We have a customer who joins airliner fuselage sections and still drills the joints by hand from scaffolding. They want an industrial robot arm on a mobile platform that goes from station to station, drills each hole and puts the rivet or bolt in. The fuselages never stand in quite the same place, so it has to find the skin itself and drill square to it within half a degree. Plan on six machines a year.

The arm carries 340 kg at its flange, head included. Holes are 6.35 mm through up to 12 mm of stacked skin, anywhere from 1.5 to 5.5 m above the floor, with the skin 2 m from the platform's front edge. The skins need 1.2 kN to hold them together while drilling, and a fastener takes 700 N to seat. With whatever moves it, the machine must stay under 15 t for the trench covers, pass a 6.2 m door, and take no more than 3.2 m front to back at the station, not counting the arm. The floor is level. The hall gives 480 V three-phase and air at 6 bar. Heads they buy later have the ISO 9409-1 pattern on a 160 mm circle, and a spare head rides along. People work all round it, so it must stop when anyone walks in from any side, with a stop button on every side.

We'd like to sell it at about 1.2 million dollars. We're an ordinary special-machine builder: machining, sheet metal, welding, a wood shop, some printing, and outside firms for castings, forgings, extrusions, mouldings, gears, heat treatment and electronics. Our gantry mill takes single castings, not big welded frames.

# The design

**What the joint asks of the machine**

The holes span 4 m of height. The head drills across the flange axis, 475 mm from the wrist centre, and its nose stands 528 mm ahead of that axis. With the skin 2 m off, the wrist centre works about 2.1 m from the arm's vertical axis. The hard cases are the top hole, full payload at full reach, and towing 13 t.

**Getting to 5.5 m**

1. *A lift under a moderate arm.* The links are 1,300 and 1,525 mm, on a shoulder 500 mm out from A1. On a fixed base with the shoulder at 1,530 mm, this arm drills no higher than about 4.4 m. Reaching 5.5 m needs about 3.8 m from shoulder to wrist instead of 2.83 m, and the payload moment grows by the same third. A 2,500 mm lift raises the shoulder to 4,030 mm, so the elbow is well bent at both the top and the bottom hole.

2. *A column, not a scissor lift.* A single-stage scissor for 2.5 m of stroke needs arms about 3 m long, three quarters of the 4.06 m platform. Two posts of 250 x 350 x 16 S355 tube stand behind the arm instead. Arm, carriage and payload, all counted at the shoulder 1.7 m ahead, and A2's moment (point 6) put at most 44 x 1.7 + 20.5 = 95 kN m on them. Over 3.2 m of height that tilts the posts about 0.14 degrees, under a third of the half degree, before the arm squares itself.

3. *A hanging ball screw, 80 x 20.* A hydraulic ram creeps while the arm drills; a screw with a brake does not. A 48 N m motor through 7:1 gives 48 x 7 x 2π / 0.02 x 0.76 = 80 kN. Arm, carriage and payload are estimated at 4.5 t, or 44 kN. A second brake on the screw holds the carriage while motor or gearbox is changed, and a safety nut follows the ball nut.

4. *Milled seats in epoxy.* Our mill cannot take the column or carriage, and sending them out works against the price. Twelve rail seats and four base seats are milled small, set true by laser, and bedded in 3 mm of metal-filled epoxy.

**Carrying 340 kg at arm's length**

5. *Six axes.* Hole position and drill direction take five. The sixth lets the head turn about the drill, clear of frames beside the hole.

6. *A2 with a counterbalance.* Payload alone, with the wrist straight, gives 340 x 9.81 x 3.30 = 11.0 kN m; with the arm's own weight I estimate 20.5. A gas-loaded cylinder pulls 3,770 mm² x 15 MPa = 56.5 kN on a 0.211 m lever, 11.9 kN m. That leaves 8.6 against the 48 x 260 x 0.85 = 10.6 kN m the drive gives. Without it, the motor would have to double.

7. *A3 and A1.* A3 has the same 10.6 kN m. Payload takes 6.7 with the wrist straight, leaving 3.9 for forearm and wrist. A1 carries no weight in torque; its 10.2 kN m swings the arm, and the reducer's 400 mm bore bearings take the tipping load.

8. *Wrist motors behind the elbow.* Three 14 kg motors at the wrist would add about 0.6 kN m to A3. Behind the elbow they help balance the forearm and drive two concentric tubes and a central shaft. The payload, centred on the drill unit, asks at most 1.8 kN m of A4 (2.4 available), 1.8 of A5 (2.3) and 0.9 of A6 (1.5).

9. *Iron castings, but an aluminium forearm.* Base, carousel, link arm, wrist body and swivel housing are ductile iron. Forearm housing and extension are A356, because their weight loads A2 and A3.

**Holding, drilling, fastening**

10. Two 40 mm air cylinders give 2 x 1,257 mm² x 0.6 MPa = 1.5 kN, rated 1.4 after their return springs. A ring sensor under the nose reads force and two moments, by which the arm squares itself; a camera finds the place.

11. The drill tip rests 18 mm behind the nose pad. Add 25 of foot stroke, 12 of skin and 2 for the point: 57 mm, so the quill feeds 60.

12. The setter's 44 mm piston gives 912 N, rated 850 after its spring.

**Moving and standing still**

13. *Bought tugs, not a driven platform.* At six a year, tugs bring drive, steering and battery ready-made. Rolling drag at 1.5% is 1.9 kN; two tugs pull 2 x 180 / 0.125 = 2.9 kN.

14. Four twin-wheel castors of 4 t carry about 3 t each. At the station four screw jacks lift them 30 mm clear.

**Lines across moving joints**

15. An energy chain of 53 links follows the lift. The arm's harness lies coiled in the base and rises through A1's 120 mm bore. The head's hoses roll in a loop in a basket round the base, then cross the wrist in two free loops, one held by a spring retractor. An autotransformer turns 480 V into the drives' 400 V.

**How it is made**

- Chassis, column, carriage, rack: mostly sawn S355 tube and plasma- or laser-cut plate, welded. Splice, shelf and carriage-plate holes are drilled after welding, so distortion does not move them.
- Cases and trough: laser-cut, folded S235. Cabinet: welded aluminium profile with sheet panels.
- Arm castings: sand-cast with 1.5 degrees of draft. Six a year pays for a pattern, not for a metal mould.
- Belt wheels, pivot pins, cross shaft, tool flange: turned 42CrMo4, with bearing seats ground where they need it. Drive tubes and A6 shaft: sawn from drawn stock.
- Motor plate and head plates: milled 6061. Gaskets, acetal and acrylic pieces: laser-cut.
- Bought: motors, reducers, bevel gearbox, counterbalance, rails, screw, castors, jacks, tugs, drill unit, tool changer, scanners, controller, energy chain.

**Order of assembly and service**

1. Weld the chassis; fit castors, jacks, corner posts and tow couplings.
2. Drill and ream the column splice with its halves clamped in line; erect it, bed the seats, fit the rails.
3. Fit carriage, screw, brakes and lift motor.
4. Build the arm on a stand from A1 outward. Wheels, tubes and belts are tensioned on the bench and enter the forearm as one unit.
5. Lower the arm onto its seats: eight M24 bolts, four dowels.
6. Set the deck units, link up the chain, lay cables and hoses, zero the axes at the gauge holes.

For service, the A6 motor comes out backward with its shaft, and the head parts at the tool changer once its plugs and the setter's hoses are pulled by hand.

**Check against the brief**

- Payload 340 kg: every arm axis has rated torque in hand on the estimated weights; to be tested.
- Holes 1.5 to 5.5 m at 2 m: within reach, 1.87 m from shoulder to wrist, of 2.83, at the top hole with the flange turned up; clearance of head and hoses in that pose to be tested.
- 12 mm stack: met, 57 of 60 mm feed.
- Clamping 1.2 kN: met, 1.4. Seating 700 N: met, 850.
- Finding the skin, and square within half a degree: to be tested.
- Mass under 15 t: met, 12.98 t with tugs.
- Door 6.2 m: met, 5.56 m. Depth 3.2 m: met, 2.88 m over the scanners.
- 480 V: met, by the 480/400 V transformer. 6 bar: met, the cylinders are reckoned at 0.6 MPa. 160 mm flange pattern: met, eleven M12 and a pin. Spare head: the deck has a rack with two docking pins, but the head as drawn has no sockets for their 94 mm: the drill unit stands close behind the windows in its sides. It needs two sockets before release; how a head sits on them is then to be tested.
- Stop buttons on every side: met, four, on feeder case, cabinet, controller and operator box. Stopping for people from any side: five scanners, to be tested. The two at the front corners sweep about 620 mm up; only the other three sweep at leg height. Someone kneeling or crawling can pass under those two, so before release they must hang lower and sweep no more than 300 mm up, measured with the platform on its jacks, where the rear two sweep at 330 mm and must come down 30; what the tugs and the frame then hide from them has to be worked out.
- Price: not costed; parts and hours must be totalled against the 1.2 million dollars before we offer. Epoxy-bedded seats, bought drives and tugs, and sand castings serve it.

Weak spots, all still open:

- The buffers of A1 to A3 stop the loaded arm only from 25 degrees a second; above that, the safety board must slow it first, before the last 15 degrees, and that has to be proven with full payload.
- If the floor leaves one castor hanging, two opposite ones can take up to about 6 t each, over their 4 t; the platform relies on the level floor. One proud trench cover undoes that, so castors rated for at least 7 t each, a sixth over that load because weight and balance are estimates, must go in before release; their height and swing under the frame have to be worked out. The model doesn't have either change yet: it still shows the 4 t castors, and the scanners at their old heights, front and rear.
- The tugs' pull on a slope is unproven: the 1.0 kN they have over the drag climbs 0.8%, so pull and braking must be worked out for any ramp on the way.
- Some wrist poses let the head strike the forearm or draw the hoses tight, so the controller must bar them.
- Hoses over the elbow bend tightly and are wearing parts; their bends must be checked against the makers' least radius, and a replacement interval set.
- The large milled registers must be gauged, and a few heavy spots in the castings checked for porosity.

design.py (build123d, millimetres) builds the pieces and their assembly, and ends with product, the parts list, where each made piece names the folder of its shop programs. Its other words: bodies: what moves as one, the first standing still; joins: how the copies of a body hold; joints: a tree, each at 0 in the pose drawn; stops: copies that meet at the end of a range; loops: pins that close a linkage; couples: gears, screws, belts and cables; followers: pushed along until they touch; rolls: how it runs on the floor; order: each copy with the way it comes from, and how far; show: about six seconds of the product at work; along: threaded on before the wire is fixed; pushed: stays until it is moved on; yearly: how many are made in a year; spec: the ratings, loads, sizes and flows of such a product; drives: what moves each axis; tools: tool points with their payload; harnesses: wires and cables with their ends, holds and runs, cut to length. Part 1 of 7:

FILE: design.py
"""Fuselage drilling robot: a six-axis heavy arm on the lift of a towed platform."""

import cmath
import functools
import math
from bisect import bisect
from collections import defaultdict, namedtuple
from itertools import accumulate

from build123d import *


# ---------------------------------------------------------------- axes
SHELF_Z, BASE_Z = 818, 830  # top of the shelf and of the base's seats, lift down
LIFT_TRAVEL, OVERRUN = 2500, 20  # the buffers stand this far beyond the limit switches
A1_X = -70  # A1 from the middle of the shelf
A2_OUT, A2_UP = 500, 700
LINK_LENGTH = 1300
FORE_LENGTH, FORE_DROP = 1525, 55
HAND_LENGTH = 290
LEAN, RISE = 58, 10.5  # folded: link arm back from upright, forearm above level
PLAY = 0.1  # running clearance inside bought units
TIGHT = 0.04  # interference of shrunk seats
LEAD_IN = 0.6
REGISTER = 0.02  # registers are this much wider than their spigots' nominal size, H7
SLIP, RING_TIGHT = 0.03, 0.01  # play of keyed hubs; grip of a seat on a bearing's outer ring, M7
GASKET_T, GASKET_SEATED = 3, 2.5

# ---------------------------------------------------------------- platform
HALF_LENGTH, FRONT, REAR = 2030, -600, 1900
BEAM_W, BEAM_H, BEAM_TOP = 150, 250, 450
BEAM_Z, BEAM_UNDER = BEAM_TOP - BEAM_H / 2, BEAM_TOP - BEAM_H
CAP_T, APRON_T, DECK_T, SET_BACK = 8, 30, 12, 10
END_X = HALF_LENGTH - CAP_T
INNER_X, INNER_FRONT, INNER_REAR = END_X - BEAM_W, FRONT + SET_BACK + BEAM_W, REAR - BEAM_W
MID_Y = (FRONT + REAR) / 2
GIRDER_IN, GIRDER_OUT, HUMP_TOP = 495, 695, 680
OUTRIGGER_END = 1065
DECK_Z = BEAM_TOP + DECK_T
JACK_X, STEADY_X, JACK_YS = 965, 815, (-475, 1560)
JACK_CLEAR, JACK_STROKE, STEADY_CLEAR, STEADY_PITCH = 45, 75, 6, 4  # spindles and pads above the floor in towing; the jacks lift the castors 30 clear
STEADY_STROKE = STEADY_CLEAR + JACK_STROKE - JACK_CLEAR
CASTOR_X, CASTOR_ROOM, CASTOR_H, CASTOR_TRAIL, WHEEL_D = 1695, 180, 330, 65, 250
TWIN_W, TWIN_GAP, FORK_LEG, CASTOR_AXLE, CASTOR_PLATE, CASTOR_BOLTS = 80, 2, 12, 40, (200, 300), (160, 250)  # each castor has two wheels side by side
CASTOR_YS = (INNER_FRONT + CASTOR_ROOM, INNER_REAR - CASTOR_ROOM)
# Each tug steers about its hitch, whose hydraulic ram presses the drive wheel down with 6 kN of the platform's weight and follows the floor up and down.
STEER, RAM_UP, RAM_DOWN, RAM_D, RAM_PISTON_Z = 75, 25, 55, 60, 520
HITCH_BOLTS = [(x, -z) for x in (-115, -72) for z in (408, 450, 532, 574)]
TOW_POST_X, HITCH_X, TILLER_X = 2190, 2530, 670
TILLER_POST, TILLER_PIVOT_Z, TILLER_TOP, TILLER_SWING = (60, 90), 165, 860, 55  # the tiller is pulled down to drive, and goes back upright when it is let go
TUG_ROLLER, ROLLER_TRAIL, ROLLER_CLEAR = (578, 235, 40), 18, 22  # x, y and wheel radius of a tug's two swivel castors; it stands on them alone, and the hitch carries them clear of the floor
APRON_SCANNER, SCANNER_BOLTS, SCANNER_ROOF_Z = (-338, 252), (170, 112), 348

# ---------------------------------------------------------------- column and carriage
POST_X, POST_W, POST_D, POST_FRONT = 505, 250, 350, 1030
POST_Y = POST_FRONT + POST_D / 2
FLANGE_T, SOLE_FRONT = 40, 930
SOLE_Z, SPLICE_Z, CROWN_Z, CROWN_T, POST_TOP = BEAM_TOP + FLANGE_T, 2700, 5050, 50, 5560
TIE_Y, TIE_ZS = 1250, (1000, 1700, 2580, 2840, 3480, 4800)
RAIL_X, RAIL_Z, RAIL_LENGTH, RAIL_W, RAIL_H = 430, 540, 4320, 53, 44  # size 55 ball rail
RAIL_PITCH = 120
# No machine here takes the welded column or carriage. So the rails and the base have milled seats, which are set true by laser and bedded in metal-filled epoxy, as are the blocks
BED_T = 3
RAIL_SEAT, RAIL_SEAT_T, RAIL_SEAT_L, RAIL_SHOULDER = (-30, 50), 24, 720, 5
BASE_SEAT = (120, 150, BASE_Z - SHELF_Z - BED_T)
RAIL_Y = POST_FRONT - BED_T - RAIL_SEAT_T
BLOCK_H, BLOCK_ZS = 80, (670, 1660)
BACK_Y, BACK_T, SHELF_T = RAIL_Y - BLOCK_H - BED_T, 50, 40
SHELF_REAR = BACK_Y - BACK_T
SCREW_Y, SCREW_D, SCREW_LEAD, LIFT_RATIO = 1060, 80, 20, 7
RIB_FRONT, RIB_REAR = -520, 450
NUT_Z, NUT_PLATE_T, BUFFER_X, BUFFER_H = 710, 50, 225, 150
THRUST_Z, THRUST_H, LIFT_BRAKE_H = CROWN_Z + CROWN_T, 100, 80
THRUST_THROAT, THRUST_MOUTH = 98, (112, THRUST_H - 65)  # the housing's bore under the bearing; its bore and depth above it
BASKET_R, BASKET_T, BASKET_H, BAND_H, HOOP_T = 612, 4, 290, 44, 12
CHAIN_W, CHAIN_H, CHAIN_PITCH, CHAIN_LINKS, CHAIN_PIN, CHAIN_PLATE, CHAIN_BEND = 284, 64, 125, 53, 20, 7.8, 42
CHAIN_X, CHAIN_Y, CHAIN_SKEW, CHAIN_MOVING_Z = 860, 470, -3.5, 1130  # its last pin; the sizes below are behind that
CHAIN_FIXED, TROUGH_Y, TROUGH_W, TROUGH_TOP, RELIEF_Z = (830, 1890), 880, 306, 2430, 1500
GUARD_Y, GUARD_ZS, CHAIN_ARM_ZS, END_STAY_Z, COUPLER_Z = -60, (980, 1425), (1000, 1400), 1200, 1370
# How far a link is turned against the one before it; all others up to link 38 lie straight, and the rest hang in a U.
CHAIN_FOLDED = {1: 5, 15: 14, 16: 23, 17: 25, 18: 19, 19: 16, 20: 23, 21: 31, 22: 29, 23: 20, 35: -19, 36: -37, 37: -36, 38: -36}
CHAIN_UPRIGHT, CHAIN_LOOP, CHAIN_CROWN = {1: -90, 18: 36, 19: 36, 20: 36, 21: 36, 22: 36}, range(15, 24), 19
GALLOWS_Z, GALLOWS_X, BOLT_D, BOLT_UNDER, BOLT_STROKE = 4260, 160, 30, 51, 320

# ---------------------------------------------------------------- motors and reducers
Motor = namedtuple("Motor", "square flange spigot circle screw hole shaft length key stator brake cap")
BIG = Motor(190, 18, 180, 215, 12, 14.5, 38, 80, 10, 260, 70, 50)  # IEC flange FF215, shaft end 38 k6 x 80
SMALL = Motor(144, 14, 130, 165, 10, 12, 32, 58, 10, 110, 40, 35)  # IEC flange FF165, shaft end 32 k6 x 58
Reducer = namedtuple("Reducer", "flange thick spigot back nose out face circle count screw out_circle out_screw ratio bearing", defaults=[None])  # bearing: bore, outside and width of the two main bearings
R1 = Reducer(620, 40, 540, 80, 100, 400, 115, 582, 24, 16, 350, 16, 250, (400, 500, 46))
R2 = Reducer(430, 35, 340, 45, 65, 280, 135, 388, 16, 16, 220, 20, 260, (280, 320, 22))
R3 = Reducer(370, 25, 310, 52, 52, 210, 60, 342, 24, 12, 160, 20, 260, (250, 290, 20))
R4 = Reducer(226, 26, 176, 70, 28, 160, 38, 202, 12, 10, 112, 10, 141)
R5 = Reducer(204, 20, 168, 44, 20, 144, 50, 187, 16, 8, 116, 12, 141)
R6 = Reducer(180, 38, 134, 60, 38, 116, 46, 158, 12, 8, 80, 10, 141)
A1_BORE, A1_MOTOR_R = 120, 165

# ---------------------------------------------------------------- arm castings
DRAFT = 1.5
CLAMPING_D = 9  # drain holes, by which the large castings are clamped for milling
FOOT_D, FOOT_T, PAD_D, PAD_H, PAD_CIRCLE, FOOT_CIRCLE = 1050, 46, 170, 6, 870, 930
BASE_H, CAROUSEL_Z = 190, 300
BASE_SECTION = [(365, PAD_H), (FOOT_D / 2, PAD_H), (FOOT_D / 2 - 2, FOOT_T), (410, FOOT_T), (366, 280), (342, 280), (336, 182), (R1.flange / 2 + 7, 182), (R1.flange / 2 + 6, BASE_H), (R1.spigot / 2, BASE_H),
                (R1.spigot / 2, 135), (335, 135)]
BASE_INLET_Z, BASE_INLET_D = 84, 64
COIL_OUTER, COIL_INNER = (295, 25), (140, -80)  # radius and angle of the two clamps between which the arm's harness is coiled in the base
DISC_R, DISC_H, DISC_FLOOR = 350, 90, 55
SKIRT_TOP, SKIRT_SWEEP, SEAM_ANGLE = 83, ((-10, 83), (70, 36), (190, 12)), -72  # the bracket's slope runs on in the skirt, down to the rim
SKIRT_UNDER = [(DISC_R + 2, 10), (DISC_R + 14, 46), (450, 50), (520, 76)]  # it flares out above the stop dog
CHEEK_FACE, CHEEK_BACK, CHEEK_R, A2_MOTOR_FACE = 50, -150, 224, -45  # toward the link arm
CHEEK_LEG = [(-385, -365), (-190, -385)]  # about A2
TRUNNION = (-295, 296)  # on the carousel
BRACKET_FACE, BRACKET_T, LUG_FACE, BALANCE_PLANE = 310, 30, 42, 150
BRACKET_BOLTS, BRACKET_SEAT = [(-285, 138), (-140, 138)], [(-336, 102), (-99, 102), (-99, 168), (-336, 168)]
HORN, HORN_R = (-25, 219), 50  # on the link arm; the counterbalance is at dead centre with the link arm upright
HORN_ROOT, HORN_ZS, HORN_SEAT = 170, (184, 272), 62  # the horn's lobe grows out of the hub: radius of its root, its two faces, depth of the pin's seat
LINK_POCKETS = [(180, angle) for angle in (-64, 62, 82, 111)]  # cast into the heavy places round the hub
EYE_D, SPACER_T = 110, 2
LOBE_Y, LOBE_R, SHROUD_WAIST, SHROUD_ENDS, SHROUD_RIBS = 84, 78, 60, (-190, 430), (-112, 66, 220, 374)
HORN_FACE = BALANCE_PLANE + 20 + SPACER_T
LINK_FACE, LINK_MID, LINK_FLOOR, LINK_WALL = 180, 230, 232, 26
LINK_ROWS = [(-182, -190, 190, 186, 310, 5), (70, -201, 201, 186, 362, 5), (200, -198, 196, 186, 396, 5), (400, -178, 172, 186, 392, 5), (700, -162, 152, 186, 378, 5),
             (1000, -150, 140, 186, 364, 5), (1160, -146, 141, 186, 354, 5), (1419, -140, 140, 186, 318, 5)]  # the elbow end is 20 short, for the gantry's table
LINK_ROOM = [(110, -172, 171, 212, 345), (220, -169, 167, 212, 367), (400, -150, 144, 212, 364), (700, -134, 124, 212, 351), (1000, -121, 111, 212, 337), (1215, -115, 111, 212, 317)]
LINK_WINDOWS, LINK_WINDOW_D = (395, 960), 120
# Each hub is scooped out: x, radius of the floor, and the mouth's middle, half length and half width. A dished cover over the bolts rounds off the floor.
LINK_SCOOPS, SCOOP_ZS = {"Hub cover": (0, 146, -28, 190, 202), "Elbow cover": (LINK_LENGTH, 108, LINK_LENGTH, 146, 146)}, (286, 340, 400)
DISH_ZS, DISH_WALL, DISH_SEAT = (256, 284), 5, 16
DRESS_FACE, DRESS_BOSSES = 402, [(470, -55), (470, 95), (880, -45), (880, 75)]
FORE_REAR, FORE_FRONT, FORE_SIDE = -185, 560, 125
A3_FLOOR, A3_SEAL = FORE_SIDE - R3.back - 4, (50, 72, 8)  # a wall and a DIN 3760 shaft seal keep the elbow's oil out of the forearm
A3_PLUG_ANGLES = (62, 84)
FORE_CLAMPING = [(-130, -110), (-160, -170), (-160, 170), (330, -35), (330, 35), (470, 0)]  # studs through both walls hold the housing for milling; their holes are plugged
FORE_ROWS = [(-195, -246, 246, -120, 120, 5), (-90, -232, 240, -120, 120, 5), (60, -178, 208, -120, 120, 4), (200, -146, 156, -120, 120, 3), (375, -126, 128, -120, 120, 2.2), (570, -119, 119, -119, 119, 2)]
FORE_ROOM = [(-230, -222, 222, -99, 99, 4), (-125, -220, 220, -99, 99, 4), (-60, -198, 208, -99, 66, 4), (60, -156, 186, -99, 62, 4), (200, -124, 134, -99, 88, 3), (375, -104, 106, -98, 98, 2.2),
             (470, -94, 94, -92, 92, 2), (520, -80, 80, -80, 80, 2), (620, -80, 80, -80, 80, 2)]
MOTOR_PLATE_T, MOTOR_PITCH, MOTOR_SHIFT = 25, 151, 1  # the outer motors shift this far each way in their screw holes, to tension their belts
MOTOR_PLATE_BOLTS = [(s * 109, y) for s in (-1, 1) for y in (-99, 99)] + [(s * 88, t * 200) for s in (-1, 1) for t in (-1, 1)]
BARREL_END, A4_FACE, A4_FLOOR, BARREL_CIRCLE, A4_HOUSING_CIRCLE, A4_DOWEL_CIRCLE = 915, 1100, 77, 222, 140, 176
WRIST_ROOT = A4_FACE + R4.face - 4 - FORE_LENGTH
BEVEL_X, BEVEL_D, BEVEL_CIRCLE = -260, 120, 136
BEVEL_RELIEF = (128, 120)  # cored wide between the two seats
FORK_GAP, FORK_ROOT, FORK_FLOOR, FORK_SIDE, FORK_RIM, FORK_SCREWS = 80, -172, 100, 120, 19, 11
# The fork's outline is waisted between a round at A5 and one at the bevel gears: their radii at the middle, and under each cover.
FORK_MIDDLE, FORK_CHEEKS, WAIST_R = (112, 101), {"Wrist cover": (97, 89), "Reducer cover": (108, 96)}, 500
COVER_SEAT = 12  # under the screws, each in a cast scallop
COVER_DOME, COVER_ROOM = [(0, 0), (16, 5), (30, 14), (40, 29), (46, 52)], [(0, FORK_RIM), (26, FORK_RIM + 1.5), (35, 32), (40, 53)]  # heights and insets
BALL_R, NECK_ANGLE, HAND_SIDE, HAND_FACE, HAND_ROOM, A5_GAUGE_R = 106, 52, 77, 190, 78, 73.5
PULLEY_Z, PULLEY_D, PULLEY_W, BELT_T = 122, 70, 23, 3
IDLER, IDLER_D, IDLER_THROW = (BEVEL_X / 2, 31.5), 50, 4  # eccentric roller on the back of each belt

# ---------------------------------------------------------------- end stops
# A buffer of A1, A2 or A3 bears its drive's peak torque at 28 MPa at most, and takes 0.9 kJ over 25 of stroke: the loaded arm, stretched out, at 25 degrees a second.
# The safety board holds each axis under that speed over its last 15 degrees.
BUMPER_L, BUMPER_W, BUMPER_H, WRIST_BUMPER_H, LUG_STOCK = 80, 50, 45, 20, 2
A1_SWING, A1_MIDDLE, A2_SWING, A3_ENDS, A5_SWING = 185, -90, 150, (-144, 100), 118
# Each end of A2 and A3 is a lug with a buffer and a striker on the link arm: radii, heights of the lug's tip, the buffer and the striker's tip, widths, and (angle of the lug, angle of the striker, side).
Stop = namedtuple("Stop", "r0 r1 lug_z z striker_z lug_w striker_w ends")
A2_STOP = Stop(230, 310, 112, 85, 58, 60, 66, [(90 + LEAN + 11, 11, 1), (90 + LEAN - A2_SWING - 11, -11, -1)])
A3_STOP = Stop(192, 272, 180, 154, 128, 42, 56, [(208 - A3_ENDS[0], 208, 1), (146 - A3_ENDS[1], 146, -1)])
# A1 turns more than once round, so its lug throws a dog over from one buffer to the other.
# The lug hangs 12 or more below the near corner of the leaning dog, so it always meets the flank; at the stop it bears right over the buffer.
DOG_ANGLE, DOG_R, DOG_Z, DOG_LEAN, DOG_TILT, DOG_SIZE, DOG_BUMPER = 175, 412, 90, 8, 22, (50, 248, 40), 180
DOG_PAD, DOG_TOP, A1_LUG_W, A1_LUG_R, A1_LUG_ZS, A1_GAUGE_R = (458, 170), 278, 54, 426, (-4, 60), 371
WRIST_BUMPER_Y = 87.5

# ---------------------------------------------------------------- wrist drive: dry, on belts and sealed bearings
PINION_TEETH, WHEEL_TEETH, WHEEL_OD, TOOTH_W, GROOVE = 28, 42, 105.6, 16, (5.4, 3.5)  # HTD 8M; width and depth of a groove
MOTOR_X = FORE_REAR - MOTOR_PLATE_T
A5_WHEEL_X, A4_WHEEL_X = FORE_REAR + 1.5, FORE_REAR + 19
A5_SOCKET, A4_SOCKET, SOCKET_L = 73.5, 82, 36  # where each tube starts in its wheel
A4_TUBE, A5_TUBE = (70, 4, 1142), (50, 4, 1344)  # diameter, wall, length; all three shafts end 2 short of the floors of their sockets in the wrist
TUBE_SEAT, TUBE_GRIND, TUBE_PLAY, A4_HONED, DOG_W, DOG_L = 38, 0.2, 0.04, 370, 10, 18
# The A6 shaft runs on two sealed bearings in the A5 tube, and that on one in the A4 tube; together they whirl at 5,400 rpm, and none turns faster than 3,000.
HEX_AF, HEX_LENGTH, GUIDE_ZS, GUIDE_SHOULDER = 18, 1440, (480, 950), 14
STEADY_BEARING_X = A4_WHEEL_X + A4_SOCKET + A4_HONED - 11
COUPLING_L, COUPLING_GAP = 80, 6
KEY_W, KEY_L, CROSS_KEYS = 6, 16, (25, PULLEY_Z + 10)
CROSS_SEAT, GUIDE_SEAT = 20.01, 25.01  # k5, for 6004 and 61905 bearings
THIN_JOURNAL, THIN_SEAT = 59.97, 78.03  # the thin 61812 bearings keep their clearance: they slip in, with retaining compound
BEARINGS = {"61812": (60, 78, 10), "6012": (60, 95, 18), "6004": (20, 42, 12), "61905": (25, 42, 9), "6710": (50, 62, 6), "5010": (50, 80, 40), "Thrust": (60, 110, 45)}

# ---------------------------------------------------------------- drilling head, about the flange
HEAD_X, HEAD_Z, HEAD_PLATE_T = -215, -185, 20
HANGER_Y, HANGER_XS, RIB_H, CHANGER_D, CHANGER_HALF = -115, (-125, 64), 55, 230, 45
HEAD_BACK = HANGER_Y + HEAD_PLATE_T + 2 * CHANGER_HALF
HEAD_W, HEAD_H, HEAD_LENGTH, FEED = 190, 250, 320, 60
FOOT_STROKE, FOOT_Y, YOKE_TOP, FOOT_PLATE, SENSOR_T, CHIP_ANGLE = 25, 97, 91, 15, 20, 160  # pressure foot
FOOT_PORT, FOOT_VENT_Z, AIR_WAY, FITTING_H, FITTING_ARM = (60, 12, 7), 44, 4, 14, 18
CHANGER_WAYS, CHANGER_LOCKS, CHANGER_WAY_R = {"coolant feed": 74, "coolant return": 60, "foot": 100}, {"lock": 150, "release": 180}, 106  # angles of the ports that pass through, and of the lock's own
SETTER_Z, SETTER_AXIS, SETTER_TIP, SETTER_STROKE, SETTER_PORTS = 88, 42, 325, 70, {"rivets": 14, "bolts": -14}  # fastener setter beside the drill

# ---------------------------------------------------------------- deck equipment
RACK_XS, RACK_YS, RACK_LOW, RACK_TOP, RACK_TUBE = (-1835, -1425), (-440, 190, 820), 940, 1800, 80
DOCKING_PINS = {"Tall docking pin": 245, "Short docking pin": 205}  # heights
FOOT_PLATE_T = 12
STAND_Z = DECK_Z + FOOT_PLATE_T
CABINET_X, CABINET_Y, CABINET_W, CABINET_D, CABINET_H, CABINET_MID, LOW_RAIL_Z, PROFILE = -1540, 1425, 910, 550, 2465, 1845, 60, 40
DOOR_ZS, DOOR_W, DOOR_T, DOOR_SWING, HINGE_R, HINGE_T = (410, CABINET_H - 50), CABINET_D - 2 * PROFILE - 8, 4, 50, 7, 6  # the door swings over the rear jack, and stops short of the column
DOOR_WINDOW = (-10, 1740, 330, 1230)
TRAFO_X, TRAFO_Y, TRAFO_Z = -1050, 700, 650
MAGAZINE_X, MAGAZINE_Y, MAGAZINE_Z, MAGAZINE = 1865, -350, 834, (384, 170, 636)
SLOT_X, SLOT_ZS = -38, (183, 306, 429, 552)
CASSETTE, CASSETTE_RACK_AT, LATCH_X = (176, 64, 97), (SLOT_X / 2, 66), -108
LATCH_T, LATCH_WASHER, LATCH_SQUEEZE = 10, 2, 0.3  # a shoulder screw draws each turn button down on a rubber washer
FEEDER_X, FEEDER_Y, FEEDER_Z, FEEDER = 1765, 200, 896, (580, 440, 744)
SHEET_T, LID_T, TABLE_T, CASE_FLOOR_T = 3, 6, 8, 12
FEEDER_WINDOW, TREAD = (35, 412, 420, 590), 560  # x, z, width and height
CONTROLLER_X, CONTROLLER_Y = 1530, 1440
EXTRACTOR_X, EXTRACTOR_Y = 1400, 930
UNITS = {"Controller": (620, 520, 1130), "Chip extractor": (320, 320, 1100, 90), "Spindle cooler": (210, 260, 330), "Fastener feeder": (480, 300, 560), "Cassette rack": (260, 70, 600), "Process rack": (700, 380, 1700),
         "Operator box": (540, 340, 135), "Transformer": (310, 330, 520), "Instrument foot": (150, 90, 130), "Valve block": (200, 90, 62), "Camera": (70, 44, 44), "Base socket": (300, 130, 160), "Utility module": (66, 250, 90), "Head valves": (80, 180, 50),
         "Hose coupler": (170, 76, 100), "Lift switch": (56, 56, POST_FRONT - BACK_Y - 4), "Stop box": (72, 110, 60)}
CLAMPS = {"Conduit clamp": 53, "Hose clamp": 42.5, "Sleeve clamp": 72, "Sleeve holder": 72, "Harness clamp": 38, "Mains clamp": 16.6}
RETRACT, RETRACTOR_H = 300, 146  # stroke of the spring retractor that takes up the head's conduit, and its height over the saddle
RETRACTOR_RING = Pos(70, -95, 60) * Rot(0, 0, 35)  # it leads the conduit off behind the forearm
CHAIN_LINES = {"arm": (-76, 44.2), "coolant feed": (-44, 10), "air": (-25, 16), "rivets": (5, 16), "bolts": (30, 16), "coolant return": (48, 10), "vacuum": (80, 42.5)}  # place across the chain, diameter
BOOM_X, BOOM_Y, BOOM_Z, BOOM_LENGTH, BOOM_LINES = 1150, 1065, 1620, 640, {"air": 18, "rivets": 0, "bolts": -18}
RDC_AT, RDC_BOX, BOARD, BOARD_HOLES = (-205, 135), (150, 200, 76), (116, 166, 1.6), (104, 154)


def rect(x0, y0, x1, y1):
    return [(x0, y0), (x1, y0), (x1, y1), (x0, y1)]


def grid(w, h, x=0, y=0):
    """The corners of a rectangle about x, y."""
    return rect(x - w / 2, y - h / 2, x + w / 2, y + h / 2)


def both(half):
    """An outline from its right half."""
    return half + [(-x, y) for x, y in reversed(half)]


def polar(r, angle):
    return r * math.cos(math.radians(angle)), r * math.sin(math.radians(angle))


def ring(circle, count, start=0):
    return [polar(circle / 2, start + 360 * k / count) for k in range(count)]


def steps(z, *lands):
    """A turned contour (r, z) from z on, through lands of (diameter, length)."""
    points = []
    for d, length in lands:
        points += [(d / 2, z), (d / 2, z + length)]
        z += length
    return points


def wrapper(w, d, lip=25):
    """The fold line of a case's front, sides and rear lips."""
    x, near, far = (w - SHEET_T) / 2, SHEET_T / 2, d - SHEET_T / 2
    return [(lip - x, far), (-x, far), (-x, near), (x, near), (x, far), (x - lip, far)]


def notched(w, h, notch):
    """A panel whose upper corners are cut back by notch, or its lower ones if that is negative."""
    y = math.copysign(h / 2, notch)
    return both([(w / 2, -y), (w / 2, y - notch), (w / 2 - 28, y - notch), (w / 2 - 28, y)])


def chain_xy(x, y):
    """A place in the chain's plan."""
    return tuple(Vector(CHAIN_X, CHAIN_Y) + Vector(x, y).rotate(Axis.Z, CHAIN_SKEW))[:2]


def chain_pins(hoist=0, lift=0):
    """The links' pins as y + iz, hoist of the way from folded to upright. Below the last hinge that is set, the chain hangs in a U from the carriage."""
    pins, ahead = [complex(*CHAIN_FIXED)], -1
    for k in range(1, max(CHAIN_FOLDED) + 1):
        share = hoist**2 if k in CHAIN_LOOP else hoist
        ahead *= cmath.rect(1, math.radians(CHAIN_FOLDED.get(k, 0) * (1 - share) + CHAIN_UPRIGHT.get(k, 0) * share))
        pins.append(pins[-1] + CHAIN_PITCH * ahead)
    start, turn, short, long = len(pins), cmath.phase(-1j / ahead) + math.pi, -CHAIN_PITCH, LIFT_TRAVEL
    for _ in range(30):
        del pins[start:]
        leg = (short + long) / 2
        radius = (touch := pins[-1] + leg * ahead).real / (1 - ahead.imag)
        centre = touch - 1j * ahead * radius
        way = [pins[-1], *(centre - cmath.rect(radius, (2 * math.pi - turn) * k / 60) for k in range(60, -1, -1)), 1j * POST_TOP]
        for a, b in zip(way, way[1:]):
            while abs(b - pins[-1]) > CHAIN_PITCH and len(pins) <= CHAIN_LINKS:
                off = (pins[-1] - a) * abs(b - a) / (b - a)
                pins.append(a + (b - a) / abs(b - a) * (off.real + math.sqrt(CHAIN_PITCH**2 - off.imag**2)))
        short, long = (leg, long) if pins[-1].imag > CHAIN_MOVING_Z + lift else (short, leg)
    return pins


def chain_turns(*state):
    """Each link's angle to the one before it."""
    pins = chain_pins(*state)
    ways = [-1, *(b - a for a, b in zip(pins, pins[1:]))]
    return {k: math.degrees(cmath.phase(b / a)) for k, (a, b) in enumerate(zip(ways, ways[1:]), 1)}


CROWN = chain_pins(1)[CHAIN_CROWN]
# Sawn hollow sections along X: width, height, wall, length and the mitre of both ends.
Tube = namedtuple("Tube", "w h wall length mitre", defaults=[0])
RACK_CLEAR = RACK_TOP - RACK_LOW - 2 * RACK_TUBE
RACK_LEG = RACK_LOW - STAND_Z
BRACE_ANGLE, DIAGONAL_ANGLE = 40, 32
TUBES = {
    "Girder": Tube(GIRDER_OUT - GIRDER_IN, BEAM_H, 16, INNER_REAR - FRONT - APRON_T),
    "Rear beam": Tube(BEAM_W, BEAM_H, 12, 2 * END_X),
    **{f"{side} front beam": Tube(BEAM_W, BEAM_H, 12, END_X - OUTRIGGER_END - CAP_T) for side in ("Right", "Left")},
    "End beam": Tube(BEAM_W, BEAM_H, 12, INNER_REAR - INNER_FRONT),
    "Cross beam": Tube(BEAM_W, BEAM_H, 12, INNER_X - GIRDER_OUT),
    "Tie beam": Tube(BEAM_W, BEAM_H, 12, 2 * GIRDER_IN),
    "Outrigger": Tube(BEAM_H, BEAM_H, 16, OUTRIGGER_END - GIRDER_OUT),
    "Keel": Tube(120, 180, 10, 2070),
    "Tow stub": Tube(80, 120, 8, TOW_POST_X - 40 - END_X - 20),
    "Tow post": Tube(80, 80, 8, 535),
    **{f"Lower {side} post": Tube(POST_D, POST_W, 16, SPLICE_Z - FLANGE_T - SOLE_Z) for side in ("right", "left")},
    **{f"Upper {side} post": Tube(POST_D, POST_W, 16, POST_TOP - CAP_T - SPLICE_Z - FLANGE_T) for side in ("right", "left")},
    "Column tie": Tube(160, 120, 10, 2 * POST_X - POST_W),
    "Shelf rib": Tube(100, 130, 16, RIB_REAR - RIB_FRONT),
    "Shelf tie": Tube(100, 130, 16, 740),
    "Rack rail": Tube(RACK_TUBE, RACK_TUBE, 5, RACK_YS[2] - RACK_YS[0]),
    "Rack sill": Tube(RACK_TUBE, RACK_TUBE, 5, RACK_XS[1] - RACK_XS[0] + RACK_TUBE),
    "Rack rung": Tube(RACK_TUBE, RACK_TUBE, 5, RACK_XS[1] - RACK_XS[0] - RACK_TUBE),
    "Rack post": Tube(RACK_TUBE, RACK_TUBE, 5, RACK_CLEAR),
    "Rack purlin": Tube(RACK_TUBE, RACK_TUBE, 5, RACK_YS[1] - RACK_YS[0] - RACK_TUBE),
    "Rack head": Tube(RACK_TUBE, RACK_TUBE, 5, 550),
    "Rack leg": Tube(RACK_TUBE, RACK_TUBE, 5, RACK_LEG),
    "Rack brace": Tube(RACK_TUBE, RACK_TUBE, 5, RACK_LEG / math.cos(math.radians(BRACE_ANGLE)), BRACE_ANGLE),
    "Rack diagonal": Tube(60, 60, 4, RACK_CLEAR / math.cos(math.radians(DIAGONAL_ANGLE)), DIAGONAL_ANGLE),
    **{name: Tube(PROFILE, PROFILE, 4, CABINET_H - 2 * LID_T) for name in ("Cabinet post", "Cabinet jamb", "Hinge jamb", "Latch post")},
    "Cabinet rail": Tube(PROFILE, PROFILE, 4, CABINET_W - 2 * PROFILE),
    "Cabinet rung": Tube(PROFILE, PROFILE, 4, CABINET_D - 2 * PROFILE),
    "Transformer leg": Tube(80, 80, 5, TRAFO_Z - STAND_Z - TABLE_T),
    "Magazine leg": Tube(80, 80, 5, MAGAZINE_Z - STAND_Z - CASE_FLOOR_T),
    "Feeder leg": Tube(80, 80, 5, FEEDER_Z - STAND_Z - CASE_FLOOR_T),
    "Coupon post": Tube(60, 60, 4, 660),
    "Hose boom": Tube(80, 80, 4, BOOM_LENGTH),
    "Boom post": Tube(40, 40, 4, BOOM_Z - STAND_Z),
}

# Flat pieces: thickness, outline, corner radius, and windows (x, y, d) or (x, y, w, h, r).
Plate = namedtuple("Plate", "t outline radius windows", defaults=[0, ()])
DECK = [(1080, INNER_FRONT - 30), (1995, INNER_FRONT - 30), (1995, 1830), (1080, 1830), (1080, 1420), (750, 1420), (750, -335), (1080, -335)]
POST_FLANGE = [(-10, -245), (195, -245), (195, 425), (-195, 425), (-195, -175), (-10, -175)]
POST_BOLTS = [(s * 162, y) for s in (-1, 1) for y in (-120, 230, 380)] + [(70, -212)]
panel_fixings = lambda w, h: [(s * (w / 2 - 25), z) for s in (-1, 1) for z in (130 - h / 2, *[0] * (h > 1000), h / 2 - 130)]
panel_slots = lambda w, h: [(*spot, 4.8, 10, 2.3) for spot in panel_fixings(w, h)]
VENTS = [(x, s * (520 + 25 * k), 300, 8, 3) for x in (-180, 180) for s in (-1, 1) for k in range(6)]
PLATES = {
    "Apron": Plate(APRON_T, both([(548, 70), (GIRDER_OUT, BEAM_UNDER), (GIRDER_OUT, BEAM_TOP), (680, BEAM_TOP), (635, HUMP_TOP), (GIRDER_IN, HUMP_TOP), (GIRDER_IN, BEAM_TOP)]), 0, [(-10, 260, 190, 110, 20), (322, 260, 70, 100, 20)]),
    "Hump wall": Plate(8, rect(FRONT + APRON_T, BEAM_TOP, SOLE_FRONT - 10, HUMP_TOP)),
    "Large cover": Plate(12, grid(290, 196), 10),
    "Cover gasket": Plate(GASKET_T, grid(296, 202), 6, [(0, 0, 190, 110, 20)]),
    "Small cover": Plate(6, grid(148, 200), 6),
    "Outrigger cap": Plate(CAP_T, grid(BEAM_H, BEAM_H), 12, [(0, 0, 30)]),
    "Beam cap": Plate(CAP_T, grid(BEAM_W, BEAM_H), 16, [(0, -90, 10)]),
    "Jack pad": Plate(20, grid(290, 210), 10, [(70, 0, 76), (-80, 0, 50)]),
    "Castor pad": Plate(30, rect(-160, -CASTOR_ROOM, INNER_X - CASTOR_X, CASTOR_ROOM)),
    "Right deck": Plate(DECK_T, DECK, 10),
    "Left deck": Plate(DECK_T, [(-x, y) for x, y in DECK], 10),
    "Corner post": Plate(12, [(0, 385), (0, 715), (-45, 715), (-135, 520), (-135, 385)], 4),
    "Scanner roof": Plate(8, rect(-45, 0, 200, 190), 12),
    "Scanner shelf": Plate(8, rect(-250, -250, 80, 80), 20),
    "Hump pad": Plate(GASKET_T, grid(90, 300), 8),
    "Rack bracket": Plate(6, grid(200, 110), 6),
    "Tow flange": Plate(20, grid(260, 200), 10),
    "Tow arm": Plate(20, [(0, 270), (175, 376), (250, 376), (250, 600), (0, 600)]),
    "Column sole": Plate(FLANGE_T, rect(-GIRDER_OUT, SOLE_FRONT, GIRDER_OUT, 1745), 20, [(s * POST_X, POST_Y, 80) for s in (-1, 1)]),
    "Post flange": Plate(FLANGE_T, POST_FLANGE, 0, [(0, 0, 120)]),
    "Post cap": Plate(FLANGE_T, POST_FLANGE, 0, [(0, 0, 120)]),
    "Lower stay": Plate(25, [(0, 0), (355, 0), (240, TUBES["Lower left post"].length), (0, TUBES["Lower left post"].length)]),
    "Upper stay": Plate(25, [(0, 0), (240, 0), (40, 2450), (0, 2450)]),
    "Post lid": Plate(CAP_T, grid(POST_W, POST_D), 24),
    "Crown ledge": Plate(CROWN_T, grid(90, 300)),
    "Crown plate": Plate(CROWN_T, both([(150, 935), (300, POST_FRONT), (375, POST_FRONT), (375, POST_FRONT + POST_D)]), 10, [(0, SCREW_Y, 100)]),
    "Stop plate": Plate(40, rect(-70, -70, 70, 250), 10),
    "Stop gusset": Plate(25, [(0, 0), (0, 105), (-20, 105), (-170, 15), (-170, 0)]),
    "Carriage plate": Plate(BACK_T, both([(490, 560), (490, 720), (560, 780), (560, 1780)])),
    "Shelf": Plate(SHELF_T, both([(490, FRONT + 10), (620, -250), (620, 300), (560, SHELF_REAR)])),
    "Shelf gusset": Plate(40, [(0, 0), (0, 930), (-40, 930), (-155, 420), (-155, 140), (-420, 30), (-420, 0)]),
    "Shelf haunch": Plate(40, [(SHELF_REAR, 0), (SHELF_REAR, -215), (RIB_REAR, -340), (150, -340), (RIB_FRONT + 40, -145), (RIB_FRONT + 40, -130), (RIB_REAR + 3, -130), (RIB_REAR + 3, 0)]),  # with a root gap at the rib's end
    "Horn gusset": Plate(10, [(0, 0), (90, 0), (90, -12), (20, -60), (0, -60)]),
    "Rib cap": Plate(CAP_T, grid(100, 130), 8),
    "Nut plate": Plate(NUT_PLATE_T, rect(-280, BACK_Y - SCREW_Y, 280, 100), 0, [(0, 0, 128)]),
    "Nut gusset": Plate(30, [(0, 0), (230, 0), (230, 450), (40, 1060), (0, 1060)]),
    "Chain plate": Plate(12, rect(-195, GUARD_ZS[0], 150, GUARD_ZS[1]), 8),
    "Chain arm": Plate(20, [(560, SHELF_REAR), chain_xy(-195, GUARD_Y), chain_xy(-150, GUARD_Y), chain_xy(-150, 430), (560, BACK_Y)]),
    "Chain gallows": Plate(20, [(POST_X + POST_W / 2, POST_FRONT + 30), chain_xy(GALLOWS_X + 30, CROWN.real - 60), chain_xy(GALLOWS_X + 30, CROWN.real + 60), (POST_X + POST_W / 2, POST_FRONT + 170)]),
    "Gallows cheek": Plate(20, rect(-55, -55, 55, round(GALLOWS_Z - CROWN.imag) + BOLT_UNDER), 0, [(0, 0, BOLT_D + 2)]),
    "Trough foot": Plate(FOOT_PLATE_T, rect(-158, -110, 158, 55), 10),
    "Trough cover": Plate(SHEET_T, rect(-142, -240, 142, 0), 3),
    "Trough batten": Plate(10, grid(280, 50), 2),
    "Trough skirt": Plate(SHEET_T, rect(-142, -165, 142, 18), 3),
    "Basket bar": Plate(6, rect(-20, 0, 20, BASKET_H)),
    "Balance bracket": Plate(BRACKET_T, [(-404, SKIRT_TOP + 1), (-4, SKIRT_TOP + 1), (-110, 186), (-308, 440)], (22, 3, 500, 50)),
    "Stop dog": Plate(DOG_SIZE[2], rect(-DOG_SIZE[0] / 2, -30, DOG_SIZE[0] / 2, DOG_SIZE[1]), 4),
    "Harness anchor": Plate(8, rect(COIL_OUTER[0] - 55, -35, 420, 35), 8),
    "Glide liner": Plate(SHEET_T, ring(844, 8, 22.5), 40),
    "Dress plate": Plate(8, [(930, -90), (415, -118), (370, -60), (255, -75), (235, 50), (330, 75), (330, 130), (150, 115), (130, 260), (215, 270), (400, 185), (1000, 175), (1110, 160), (1160, 70), (1160, -42), (1060, -42), (1050, -108)], 12),
    "Throat cover": Plate(3, grid(146, 146), 12),
    "Nose arm": Plate(20, rect(-25, -50, 175, 50), 8),
    "Forearm saddle": Plate(10, rect(-55, -128, 55, 280), 10),
    "Head beam": Plate(HEAD_PLATE_T, rect(-340, HANGER_Y, 105, -HANGER_Y)),
    "Hanger cheek": Plate(12, [(HANGER_Y + HEAD_PLATE_T, 0), (-HANGER_Y, 0), (-HANGER_Y, -12), (-15, -34), (HANGER_Y + 35, -54), (HANGER_Y + HEAD_PLATE_T, -54)]),
    "Head rib": Plate(10, rect(-340, 0, 90, RIB_H)),
    "Hose bracket": Plate(12, grid(50, 116), 6),
    "Head hanger": Plate(HEAD_PLATE_T, rect(HANGER_XS[0], -145, HANGER_XS[1], -HEAD_Z - HEAD_PLATE_T), 0, [(14, 0, 30)]),
    "Head back": Plate(HEAD_PLATE_T, grid(HEAD_W, HEAD_H), 4),
    "Head front": Plate(HEAD_PLATE_T, grid(HEAD_W, HEAD_H), 4, [(0, 0, 80)]),
    "Foot plate": Plate(FOOT_PLATE, grid(124, HEAD_H), 12, [(0, 0, 46)]),
    "Head side": Plate(15, grid(HEAD_LENGTH + HEAD_PLATE_T, HEAD_H - 10), 4, [(-40, 0, 130, 110, 20)]),
    "Rack foot": Plate(FOOT_PLATE_T, rect(-90, -560, 90, 560), 10),
    "Rack rest": Plate(25, grid(100, 60), 8),
    "Rack cap": Plate(4, grid(RACK_TUBE, RACK_TUBE), 8, [(0, -30, 5)]),
    "Stand foot": Plate(FOOT_PLATE_T, grid(170, 170), 10),
    "Cabinet floor": Plate(LID_T, grid(CABINET_W, CABINET_D), 4),
    "Cabinet roof": Plate(LID_T, grid(CABINET_W, CABINET_D), 4),
    "Tall panel": Plate(2, notched(CABINET_W - 30, CABINET_MID - 30, -70), 1, panel_slots(CABINET_W, CABINET_MID)),
    "Rear panel": Plate(2, grid(CABINET_W - 30, CABINET_MID - 30), 3, [*[(x, 150 - CABINET_MID / 2, 50) for x in (-250, -180)], *VENTS, *panel_slots(CABINET_W, CABINET_MID)]),
    "Top panel": Plate(2, notched(CABINET_W - 30, CABINET_H - CABINET_MID - 30, 35), 1, panel_slots(CABINET_W, CABINET_H - CABINET_MID)),
    "Side panel": Plate(2, grid(CABINET_D - 30, CABINET_H - 40), 3, panel_slots(CABINET_D, CABINET_H)),
    "Cabinet door": Plate(DOOR_T, rect(-DOOR_W / 2, DOOR_ZS[0], DOOR_W / 2, DOOR_ZS[1]), 3, [(*DOOR_WINDOW, 10)]),
    "Door pane": Plate(4, grid(DOOR_WINDOW[2] + 40, DOOR_WINDOW[3] + 40), 6),
    "Door stop": Plate(6, rect(-22, -40, 0, 40)),
    "Kick plate": Plate(DOOR_T, rect(PROFILE - CABINET_D / 2, LOW_RAIL_Z + PROFILE / 2, CABINET_D / 2 - PROFILE, DOOR_ZS[0] - 4)),
    "Magazine floor": Plate(CASE_FLOOR_T, rect(-MAGAZINE[0] / 2, 0, MAGAZINE[0] / 2, MAGAZINE[1]), 6),
    "Magazine roof": Plate(LID_T, rect(-MAGAZINE[0] / 2, 0, MAGAZINE[0] / 2, MAGAZINE[1]), 6),
    "Magazine door": Plate(SHEET_T, grid(MAGAZINE[0] - 10, MAGAZINE[2] - 4), 4, [(0, -250, 40)]),
    "Slot frame": Plate(12, grid(258, 121), 20, [(0, 0, 180, 68, 6)]),
    "Slot latch": Plate(LATCH_T, grid(64, 32), 15),
    "Feeder floor": Plate(CASE_FLOOR_T, rect(-FEEDER[0] / 2, 0, FEEDER[0] / 2, FEEDER[1]), 6),
    "Feeder roof": Plate(LID_T, rect(-FEEDER[0] / 2 - 15, -15, FEEDER[0] / 2 + 15, FEEDER[1]), 6),
    "Feeder door": Plate(SHEET_T, grid(FEEDER[0] - 10, FEEDER[2] - 4), 4, [(0, -255, 140, 100, 12)]),
    "Feeder pane": Plate(4, grid(FEEDER_WINDOW[2] + 50, FEEDER_WINDOW[3] + 50), 6),
    "Feeder bezel": Plate(6, grid(FEEDER_WINDOW[2] + 54, FEEDER_WINDOW[3] + 54), 6, [(0, 0, *FEEDER_WINDOW[2:], 8)]),
    "Feeder plate": Plate(SHEET_T, grid(66, 122), 4),
    "Boom gusset": Plate(6, [(0, 0), (160, 0), (160, -10), (0, -120)]),
    "Boom cap": Plate(4, grid(80, 80), 6, [(0, -30, 5)]),
    "Coupon table": Plate(10, grid(100, 100), 6),
    "Box plate": Plate(LID_T, grid(620, 400, 10), 8),
    "Bearing retainer": Plate(2, grid(64, 64), 14, [(0, 0, 36)]),
    "Converter gasket": Plate(GASKET_T, grid(*RDC_BOX[:2]), 10, [(0, 0, RDC_BOX[0] - 20, RDC_BOX[1] - 20, 16)]),
    "Converter lid": Plate(3, grid(*RDC_BOX[:2]), 10),
}

# Folded pieces: thickness, width along Z, the middle line of the sheet, and windows (leg, along it, z, w, h, r).
Fold = namedtuple("Fold", "t width line windows", defaults=[()])
FOLD_RADIUS = 1.5  # inside, in thicknesses
FOLDS = {
    "Hump": Fold(8, SOLE_FRONT - FRONT - APRON_T - 10, [(528, HUMP_TOP - 4), (630, HUMP_TOP - 4), (666, BEAM_TOP + 0.65)]),
    "Scanner hood": Fold(6, 210, [(-3, APRON_SCANNER[1] - 80), (-3, SCANNER_ROOF_Z + 3), (-190, SCANNER_ROOF_Z + 3)]),
    "Shelf horn": Fold(10, 90, [(0, -5), (400, -5), (400, 90)]),
    **{name: Fold(6, 40, [(-48, 3), (-3, 3), (-3, BASKET_H)]) for name in ("Basket foot", "Basket mount")},
    "Chain trough": Fold(5, TROUGH_TOP - STAND_Z, [(-TROUGH_W / 2, -70), (-TROUGH_W / 2, 2.5), (TROUGH_W / 2, 2.5), (TROUGH_W / 2, -70)], [(1, 0, 1770 - STAND_Z, 230, 340, 20)]),
    "Transformer table": Fold(TABLE_T, 400, [(-240, -70), (-240, -TABLE_T / 2), (240, -TABLE_T / 2), (240, -70)]),
    "Magazine case": Fold(SHEET_T, MAGAZINE[2], wrapper(*MAGAZINE[:2]), [(2, SLOT_X, z, 180, 68, 6) for z in SLOT_ZS]),
    "Feeder case": Fold(SHEET_T, FEEDER[2], wrapper(*FEEDER[:2]), [(2, MAGAZINE_X - FEEDER_X, 60, 40, 40, 12), (2, *FEEDER_WINDOW, 8)]),
}

# Turned pieces about Z: outer and inner contour.
A4_SEAT, A5_SEAT = A4_TUBE[0] - TUBE_GRIND, A5_TUBE[0] - TUBE_GRIND
BARREL = BARREL_END - FORE_FRONT
PIN_BORE, PIN_D, LUG_T = 50, 49.97, LUG_FACE + 4
HORN_GRIP, HORN_PIN_END = BEARINGS["5010"][2] + SPACER_T, HORN_SEAT - 2
SEATS = {size: big - RING_TIGHT for size, (_, big, _) in BEARINGS.items()} | {"61812": THIN_SEAT, "6004": 42 + SLIP}

TURNED = {
    "Thrust housing": (steps(0, (240, 25), (170, THRUST_H - 25)), steps(0, (THRUST_THROAT, 20), (SEATS["Thrust"], 45), THRUST_MOUTH)),
    "Thrust ring": (steps(0, (THRUST_MOUTH[0] - PLAY, THRUST_MOUTH[1] + RING_TIGHT)), steps(0, (THRUST_THROAT, THRUST_MOUTH[1] + RING_TIGHT))),
    "Trunnion pin": (steps(-LUG_T, (PIN_D, LUG_T + BRACKET_FACE + BRACKET_T - LUG_FACE + 0.5), (72, 8)), []),
    "Horn pin": (steps(-HORN_GRIP - 8, (62, 8), (PIN_D, HORN_GRIP + HORN_PIN_END)), []),
    "Guide bush": (steps(0, (38, GUIDE_SHOULDER - 2), (29, 2), (GUIDE_SEAT, 10)), steps(0, (HEX_AF, 24))),
    "Extension": (steps(0, (244, 22)) + [(100, 22), (100, 60), (104, BARREL - 60), (106, BARREL - 30), (106, BARREL)] + steps(BARREL, (109.95, 4)),
                  [(80, 0), (80, BARREL - 75), (48, BARREL - 35), (48, BARREL + 4)]),
    "A4 housing": ([(106, 0), (113, 14), (113, A4_FACE - BARREL_END)], steps(0, (110, A4_FLOOR), (168, 105 - A4_FLOOR), (R4.spigot, A4_FACE - BARREL_END - 105))),
    "A5 wheel": (steps(-11.5, (THIN_JOURNAL, 10), (65, 1.5), (WHEEL_OD, TOOTH_W), (65, 4.5), (THIN_JOURNAL, 10), (58, A5_SOCKET + SOCKET_L - 30.5)),
                 steps(-11.5, (48, A5_SOCKET - 0.5)) + steps(A5_SOCKET - 3, (42.2, 3), (A5_SEAT - TIGHT, SOCKET_L))),  # its funnel leads the A6 shaft's bearings into the tube
    "A4 wheel": (steps(0, (WHEEL_OD, TOOTH_W), (84, A4_SOCKET + SOCKET_L - TOOTH_W)), steps(0, (THIN_SEAT, 13), (72, 3), (62.2, A4_SOCKET - 16), (A4_SEAT - TIGHT, SOCKET_L))),
    "Coupling": (steps(0, (46, COUPLING_L)), steps(0, (SMALL.shaft + SLIP, SMALL.length - COUPLING_GAP), (HEX_AF, COUPLING_L + COUPLING_GAP - SMALL.length))),
    "Wrist trunnion": (steps(59, (THIN_JOURNAL, 18), (68, 4), (99.96, 19), (136, 12)), steps(59, (36, 41), (SEATS["6004"], 12))),
    "Cross shaft": (steps(15, (CROSS_SEAT, 20), (24, 65), (CROSS_SEAT, 43)), []),
    "Tool flange": (steps(0, (130, 33), (200, 25)), steps(0, (R6.out + REGISTER, 4), (40, 26), (100, 28))),  # ISO 9409-1-160-11-M12: centring bore 100 H7, pin hole 12 H7
    "Nose": (steps(0, (116, 10), (76, 36)) + [(22, 58), (22, 62)], [(23, 0), (23, 42), (14, 52), (14, 62)]),
    **{name: ([(24, 0), (24, 40), (47, h - 110), (47, h - 55), (20, h)], []) for name, h in DOCKING_PINS.items()},
    "Centring plug": (steps(0, (50 + TIGHT, HEAD_PLATE_T - 1), (99.97, 8)), []),
}

PITCH = {3: 0.5, 4: 0.7, 5: 0.8, 6: 1, 8: 1.25, 10: 1.5, 12: 1.75, 14: 2, 16: 2, 20: 2.5, 24: 3}
TAP_DRILL = {3: 2.5, 4: 3.3, 5: 4.2, 6: 5, 8: 6.8, 10: 8.5, 12: 10.2, 14: 12, 16: 14, 20: 17.5, 24: 21}
CLEARANCE = {3: 3.4, 4: 4.5, 5: 5.5, 6: 6.6, 8: 9, 10: 11, 12: 13.5, 14: 15.5, 16: 17.5, 20: 22, 24: 25}
CAP_HEAD = {3: (5.5, 2.5), 4: (7, 3), 5: (8.5, 4), 6: (10, 5), 8: (13, 6), 10: (16, 8), 12: (18, 10), 14: (21, 12), 16: (24, 14), 20: (30, 17)}  # ISO 4762: head, key
HEX_HEAD = {16: (24, 10), 20: (30, 12.5), 24: (36, 15)}  # ISO 4017: across flats, height
DOWELS = {"Dowel": (10, 40), "Flange dowel": (12, 40), "Large dowel": (20, 80)}  # ISO 8740; their ridges stand proud of the hole
WASHERS = {10: (10.5, 20, 2), 12: (13, 24, 2.5), 16: (17, 30, 3), 20: (21, 37, 3), 24: (25, 44, 4)}  # ISO 7089, hardened to 300 HV: bore, outside, thickness
SPOT_FACES, SPOT_DEPTH = {16: 33, 20: 40, 24: 48}, 3  # DIN 974-1, for those washers
DISH_FOOT = LINK_FLOOR - SPOT_DEPTH
RIVET_NUT_L = 12
BOLT_LENGTHS = (40, 45, 70, 80, 90, 100)  # hexagon bolts, and screws with captive washers
SOCKET_LENGTHS = {4: (12,), 5: (12, 20, 30, 70), 6: (16, 20, 40), 8: (20, 30, 40, 50), 10: (20, 30, 40, 55, 80), 12: (35, 45, 70), 14: (70,), 16: (50, 60, 70), 20: (65,)}  # the few that the store keeps
SLOPE = math.tan(math.radians(DRAFT))


# ================================================================ sculpted bodies
def rib(x, y0, y1, z0, z1, n, mid, slope):
    """The outline across X at x: y0 to y1 wide at height mid, z0 to z1 high. n: 2 an ellipse, 3 full, 6 nearly square; (above, below) if they differ. Both halves lean in from mid by slope, the draft."""
    y, half, edges = (y0 + y1) / 2, (y1 - y0) / 2, []
    for high, power in zip((z1 - mid, z0 - mid), n if isinstance(n, tuple) else (n, n)):
        lean = min(slope * abs(high), 0.6 * half)
        turns = [k * math.pi / 400 for k in range(401)]
        rise = [abs(math.sin(t)) ** (2 / power) if 0 < k < 400 else 0 for k, t in enumerate(turns)]
        fine = [Vector(x, y + (half - lean * r) * math.copysign(abs(math.cos(t)) ** (2 / power), math.cos(t)), mid + high * r) for t, r in zip(turns, rise)]
        run = [0, *accumulate((b - a).length for a, b in zip(fine, fine[1:]))]
        spots = [(bisect(run, s := run[-1] * k / 12) - 1, s) for k in range(1, 12)]
        points = [fine[0], *(fine[i] + (fine[i + 1] - fine[i]) * ((s - run[i]) / (run[i + 1] - run[i])) for i, s in spots), fine[-1]]
        ways = [Vector(0, -lean, way * high).normalized() * (run[-1] / 12) for way in (1, -1)]
        edges.append(Edge.make_spline(points, ways, parameters=list(range(13)), scale=False))
    return Wire(edges)


def rounded(s, depth, how):
    """Rows that close the end s over depth: a "dome", a barrel about "y" or "z" (which narrows at its tip, for draft), or "flat" with an edge of that radius."""
    x, y0, y1, z0, z1, n, mid = s
    y, out = (y0 + y1) / 2, []
    for f in (0.12, 0.2, 0.3, 0.4, 0.5, 0.6, 0.7, 0.8, 0.87, 0.93, 0.97, 0.99, 1):
        fy, fz = {"dome": (f, f), "y": (1, f), "z": (f, 1 - (1 - f) ** 4 * 1.3), "flat": (1, 1)}[how]
        edge = abs(depth) * (1 - f) * (how == "flat")
        out.append((x + depth * (1 - math.sqrt(1 - f * f)), y + (y0 - y) * fy + edge, y + (y1 - y) * fy - edge, mid + (z0 - mid) * fz + edge, mid + (z1 - mid) * fz - edge, n, mid))
    return out


def even(rows):
    """Rows at even steps, on curves that pass through the given ones and never overshoot them: a loft through uneven sections bulges."""
    flat = [(*r[:5], *(r[5] if isinstance(r[5], tuple) else (r[5], r[5])), r[6]) for r in rows]
    steps = [math.hypot(b[0] - a[0], max(abs(v - u) for u, v in zip(a[1:5], b[1:5]))) for a, b in zip(flat, flat[1:])]
    rates = [[(v - u) / h for u, v in zip(a, b)] for a, b, h in zip(flat, flat[1:], steps)]
    slopes = [rates[0], *([2 * p * q / (p + q) if p * q > 0 else 0 for p, q in zip(a, b)] for a, b in zip(rates, rates[1:])), rates[-1]]
    out, count = [], min(max(round(sum(steps) / 15), 20), 40)
    for i in range(count):
        s, k = i * sum(steps) / (count - 1), 0
        while k < len(steps) - 1 and s > steps[k]:
            s, k = s - steps[k], k + 1
        t, h = s / steps[k], steps[k]
        r = [(1 + 2 * t) * (1 - t) ** 2 * a + t * (1 - t) ** 2 * h * p + t * t * (3 - 2 * t) * b + t * t * (t - 1) * h * q for a, b, p, q in zip(flat[k], flat[k + 1], slopes[k], slopes[k + 1])]
        out.append((*r[:5], (r[5], r[6]), r[7]))
    return out


def sculpted(rows, mid=0, start=None, end=None):
    """A smooth drafted solid along X through rows (x, y0, y1, z0, z1, n), widest at the parting z = mid. start, end: (depth, how) closes that end."""
    rows = [(*r, mid) for r in rows]
    if start:
        rows = rounded(rows[0], *start) + rows[1:]
    if end:
        rows = rows[:-1] + rounded(rows[-1], -end[0], end[1])[::-1]
    rows = even(rows)
    near = [(rows[max(k - 1, 0)], rows[min(k + 1, len(rows) - 1)]) for k in range(len(rows))]
    steep = [min(math.hypot(1, max(abs(b[1] - a[1]), abs(b[2] - a[2])) / (b[0] - a[0])), 4) for a, b in near]
    return Solid.make_loft([rib(*r, SLOPE * s) for r, s in zip(rows, steep)])


# ================================================================ shared features
CUT, KEEP = Mode.SUBTRACT, Mode.INTERSECT
ON = (Align.CENTER, Align.CENTER, Align.MIN)
SIDE, BACK, ALONG, AGAINST, OVER = Rot(90, 0, 0), Rot(-90, 0, 0), Rot(0, 90, 0), Rot(0, -90, 0), Rot(180, 0, 0)  # Z to -Y, +Y, +X, -X, -Z
ACROSS = Plane.YZ.location
CHEEK_PADS = {name: Rot(0, 0, a) * Pos(0, CHEEK_R + 8, -45) * BACK for name, a in (("cheek", 42), ("brow", -88))}  # seats of the cable clamps
NOSE_PAD = Pos(-24, -366, -45) * SIDE
FORE_PAD = Pos(345, 144) * BACK
FORE_BOSSES = [Pos(x, 134) * BACK for x in (432, 494)]
DOG_AT = Rot(0, 0, DOG_ANGLE) * Pos(DOG_R, 0, DOG_Z) * ACROSS * Rot(-DOG_LEAN, 0, 0)
A1_LUG = Rot(0, 0, DOG_ANGLE - 180 - A1_MIDDLE)
Bore = namedtuple("Bore", "at along d depth kind tap tap_depth", defaults=[0, 0])  # kind: through, blind, seat, ream or blind ream
HOLES = defaultdict(list)  # each piece's drilled holes, from the bolted joints below
STUBS = defaultdict(list)  # sockets, ports and buttons of the bought units: place, diameter, length


def sockets(name):
    for place, size, length in STUBS[name]:
        shaft(0, (size, length), at=place)


def drill(name):
    """The piece's hole patterns: clearance holes, counterbores and threads."""
    patterns = defaultdict(list)
    for hole in HOLES[name]:
        patterns[hole[2:]].append(Plane(hole.at, z_dir=hole.along).location)
    for (d, depth, kind, tap, tap_depth), places in patterns.items():
        wall = steps(0, (tap, tap_depth), (d, depth - tap_depth)) if 0 < tap_depth < depth else steps(0, (tap or d, depth))
        point = d / 2 / math.tan(math.radians(59)) * kind.startswith("blind")
        with BuildPart(mode=Mode.PRIVATE) as cutter:
            spin([(0, -0.01), (wall[0][0], -0.01), *wall[1:], (0, depth + point)])
        with Locations(*places):
            add(cutter.part, mode=CUT)


def outline(points, radius=0, mode=Mode.ADD):
    """A polygon in the open sketch, its corners rounded; radius may give one for each corner."""
    area = sum(a[0] * b[1] - a[1] * b[0] for a, b in zip(points, points[1:] + points[:1]))
    face = Face(Wire.make_polygon(points if area > 0 else points[::-1]))
    if isinstance(radius, tuple):
        for corner, r in zip(points, radius):
            face = face.fillet_2d(r, face.vertices().sort_by_distance(corner)[:1])
    elif radius:
        face = face.fillet_2d(radius, face.vertices())
    add(face, mode=mode)


def spin(points, at=Location(), mode=Mode.ADD, radius=0):
    """Revolves a closed section (r, z) about the Z axis of at."""
    with BuildSketch(Plane(at * SIDE), mode=Mode.PRIVATE) as sketch:
        outline(points, radius)
    revolve(sketch.sketch, Axis(at.position, Plane(at).z_dir), mode=mode)


def shaft(z, *lands, bore=0, at=Location(), mode=Mode.ADD):
    """A stepped round from z on."""
    contour = steps(z, *lands)
    spin([(bore / 2, z), *contour, (bore / 2, contour[-1][1])], at, mode)


def room(z, *lands, at=Location()):
    """The bore in which such a stepped round runs."""
    for d, length in lands:
        shaft(z - PLAY, (d + 2 * PLAY, length + 2 * PLAY), at=at, mode=CUT)
        z += length


def prism(points, z0, z1, radius=0, at=Location(), mode=Mode.ADD, taper=0):
    with BuildSketch(Plane(at).offset(z0), mode=Mode.PRIVATE) as sketch:
        outline(points, radius)
    extrude(sketch.sketch, abs(z1 - z0), dir=Plane(at).z_dir * math.copysign(1, z1 - z0), taper=taper, mode=mode)


def boss(d, z0, z1, at=Location(), mode=Mode.ADD):
    """A drafted round, d across at its free end z1."""
    spin([(0, z0), (d / 2 + 2 * SLOPE * abs(z1 - z0), z0), (d / 2, z1), (0, z1)], at, mode)


def seat(d, face, depth, at=Location()):
    """A machined bore, sunk from a face that looks along Z, with its lead-in."""
    spin([(0, face - depth), (d / 2, face - depth), (d / 2, face - LEAD_IN), (d / 2 + LEAD_IN, face), (0, face)], at, CUT)


def register(d, face, depth, at=Location()):
    """The seat for a spigot of d."""
    seat(d + REGISTER, face, depth, at)


def hexagon(across_flats):
    return ring(across_flats / math.cos(math.radians(30)), 6)


def key(d, width, z0, z1, at=Location(), mode=Mode.ADD):
    """A DIN 6885 key on a shaft of d, or its way in the hub."""
    more = 0.3 * (mode == CUT)
    prism(rect(0, -width / 2, d / 2 + 3 + more, width / 2), z0, z1, at=at, mode=mode)


def broken(contour, side):
    """A turned contour with a lead-in on each outside corner; side is 1 for the outer contour and -1 for a bore."""
    if not contour:
        return []
    ends = [(contour[0][0] - side * 9, contour[0][1]), *contour, (contour[-1][0] - side * 9, contour[-1][1])]
    out = []
    for a, b, c in zip(ends, ends[1:], ends[2:]):
        u, v = Vector(b) - Vector(a), Vector(c) - Vector(b)
        if min(u.length, v.length) > 1.5 and side * u.normalized().cross(v.normalized()).Z > 0.99:
            out += [tuple(Vector(b) - u.normalized() * LEAD_IN)[:2], tuple(Vector(b) + v.normalized() * LEAD_IN)[:2]]
        else:
            out.append(b)
    return out


def blank(name):
    outer, inner = TURNED[name]
    spin(broken(outer, 1) + (broken(inner, -1) or [(0, outer[0][1]), (0, outer[-1][1])])[::-1])
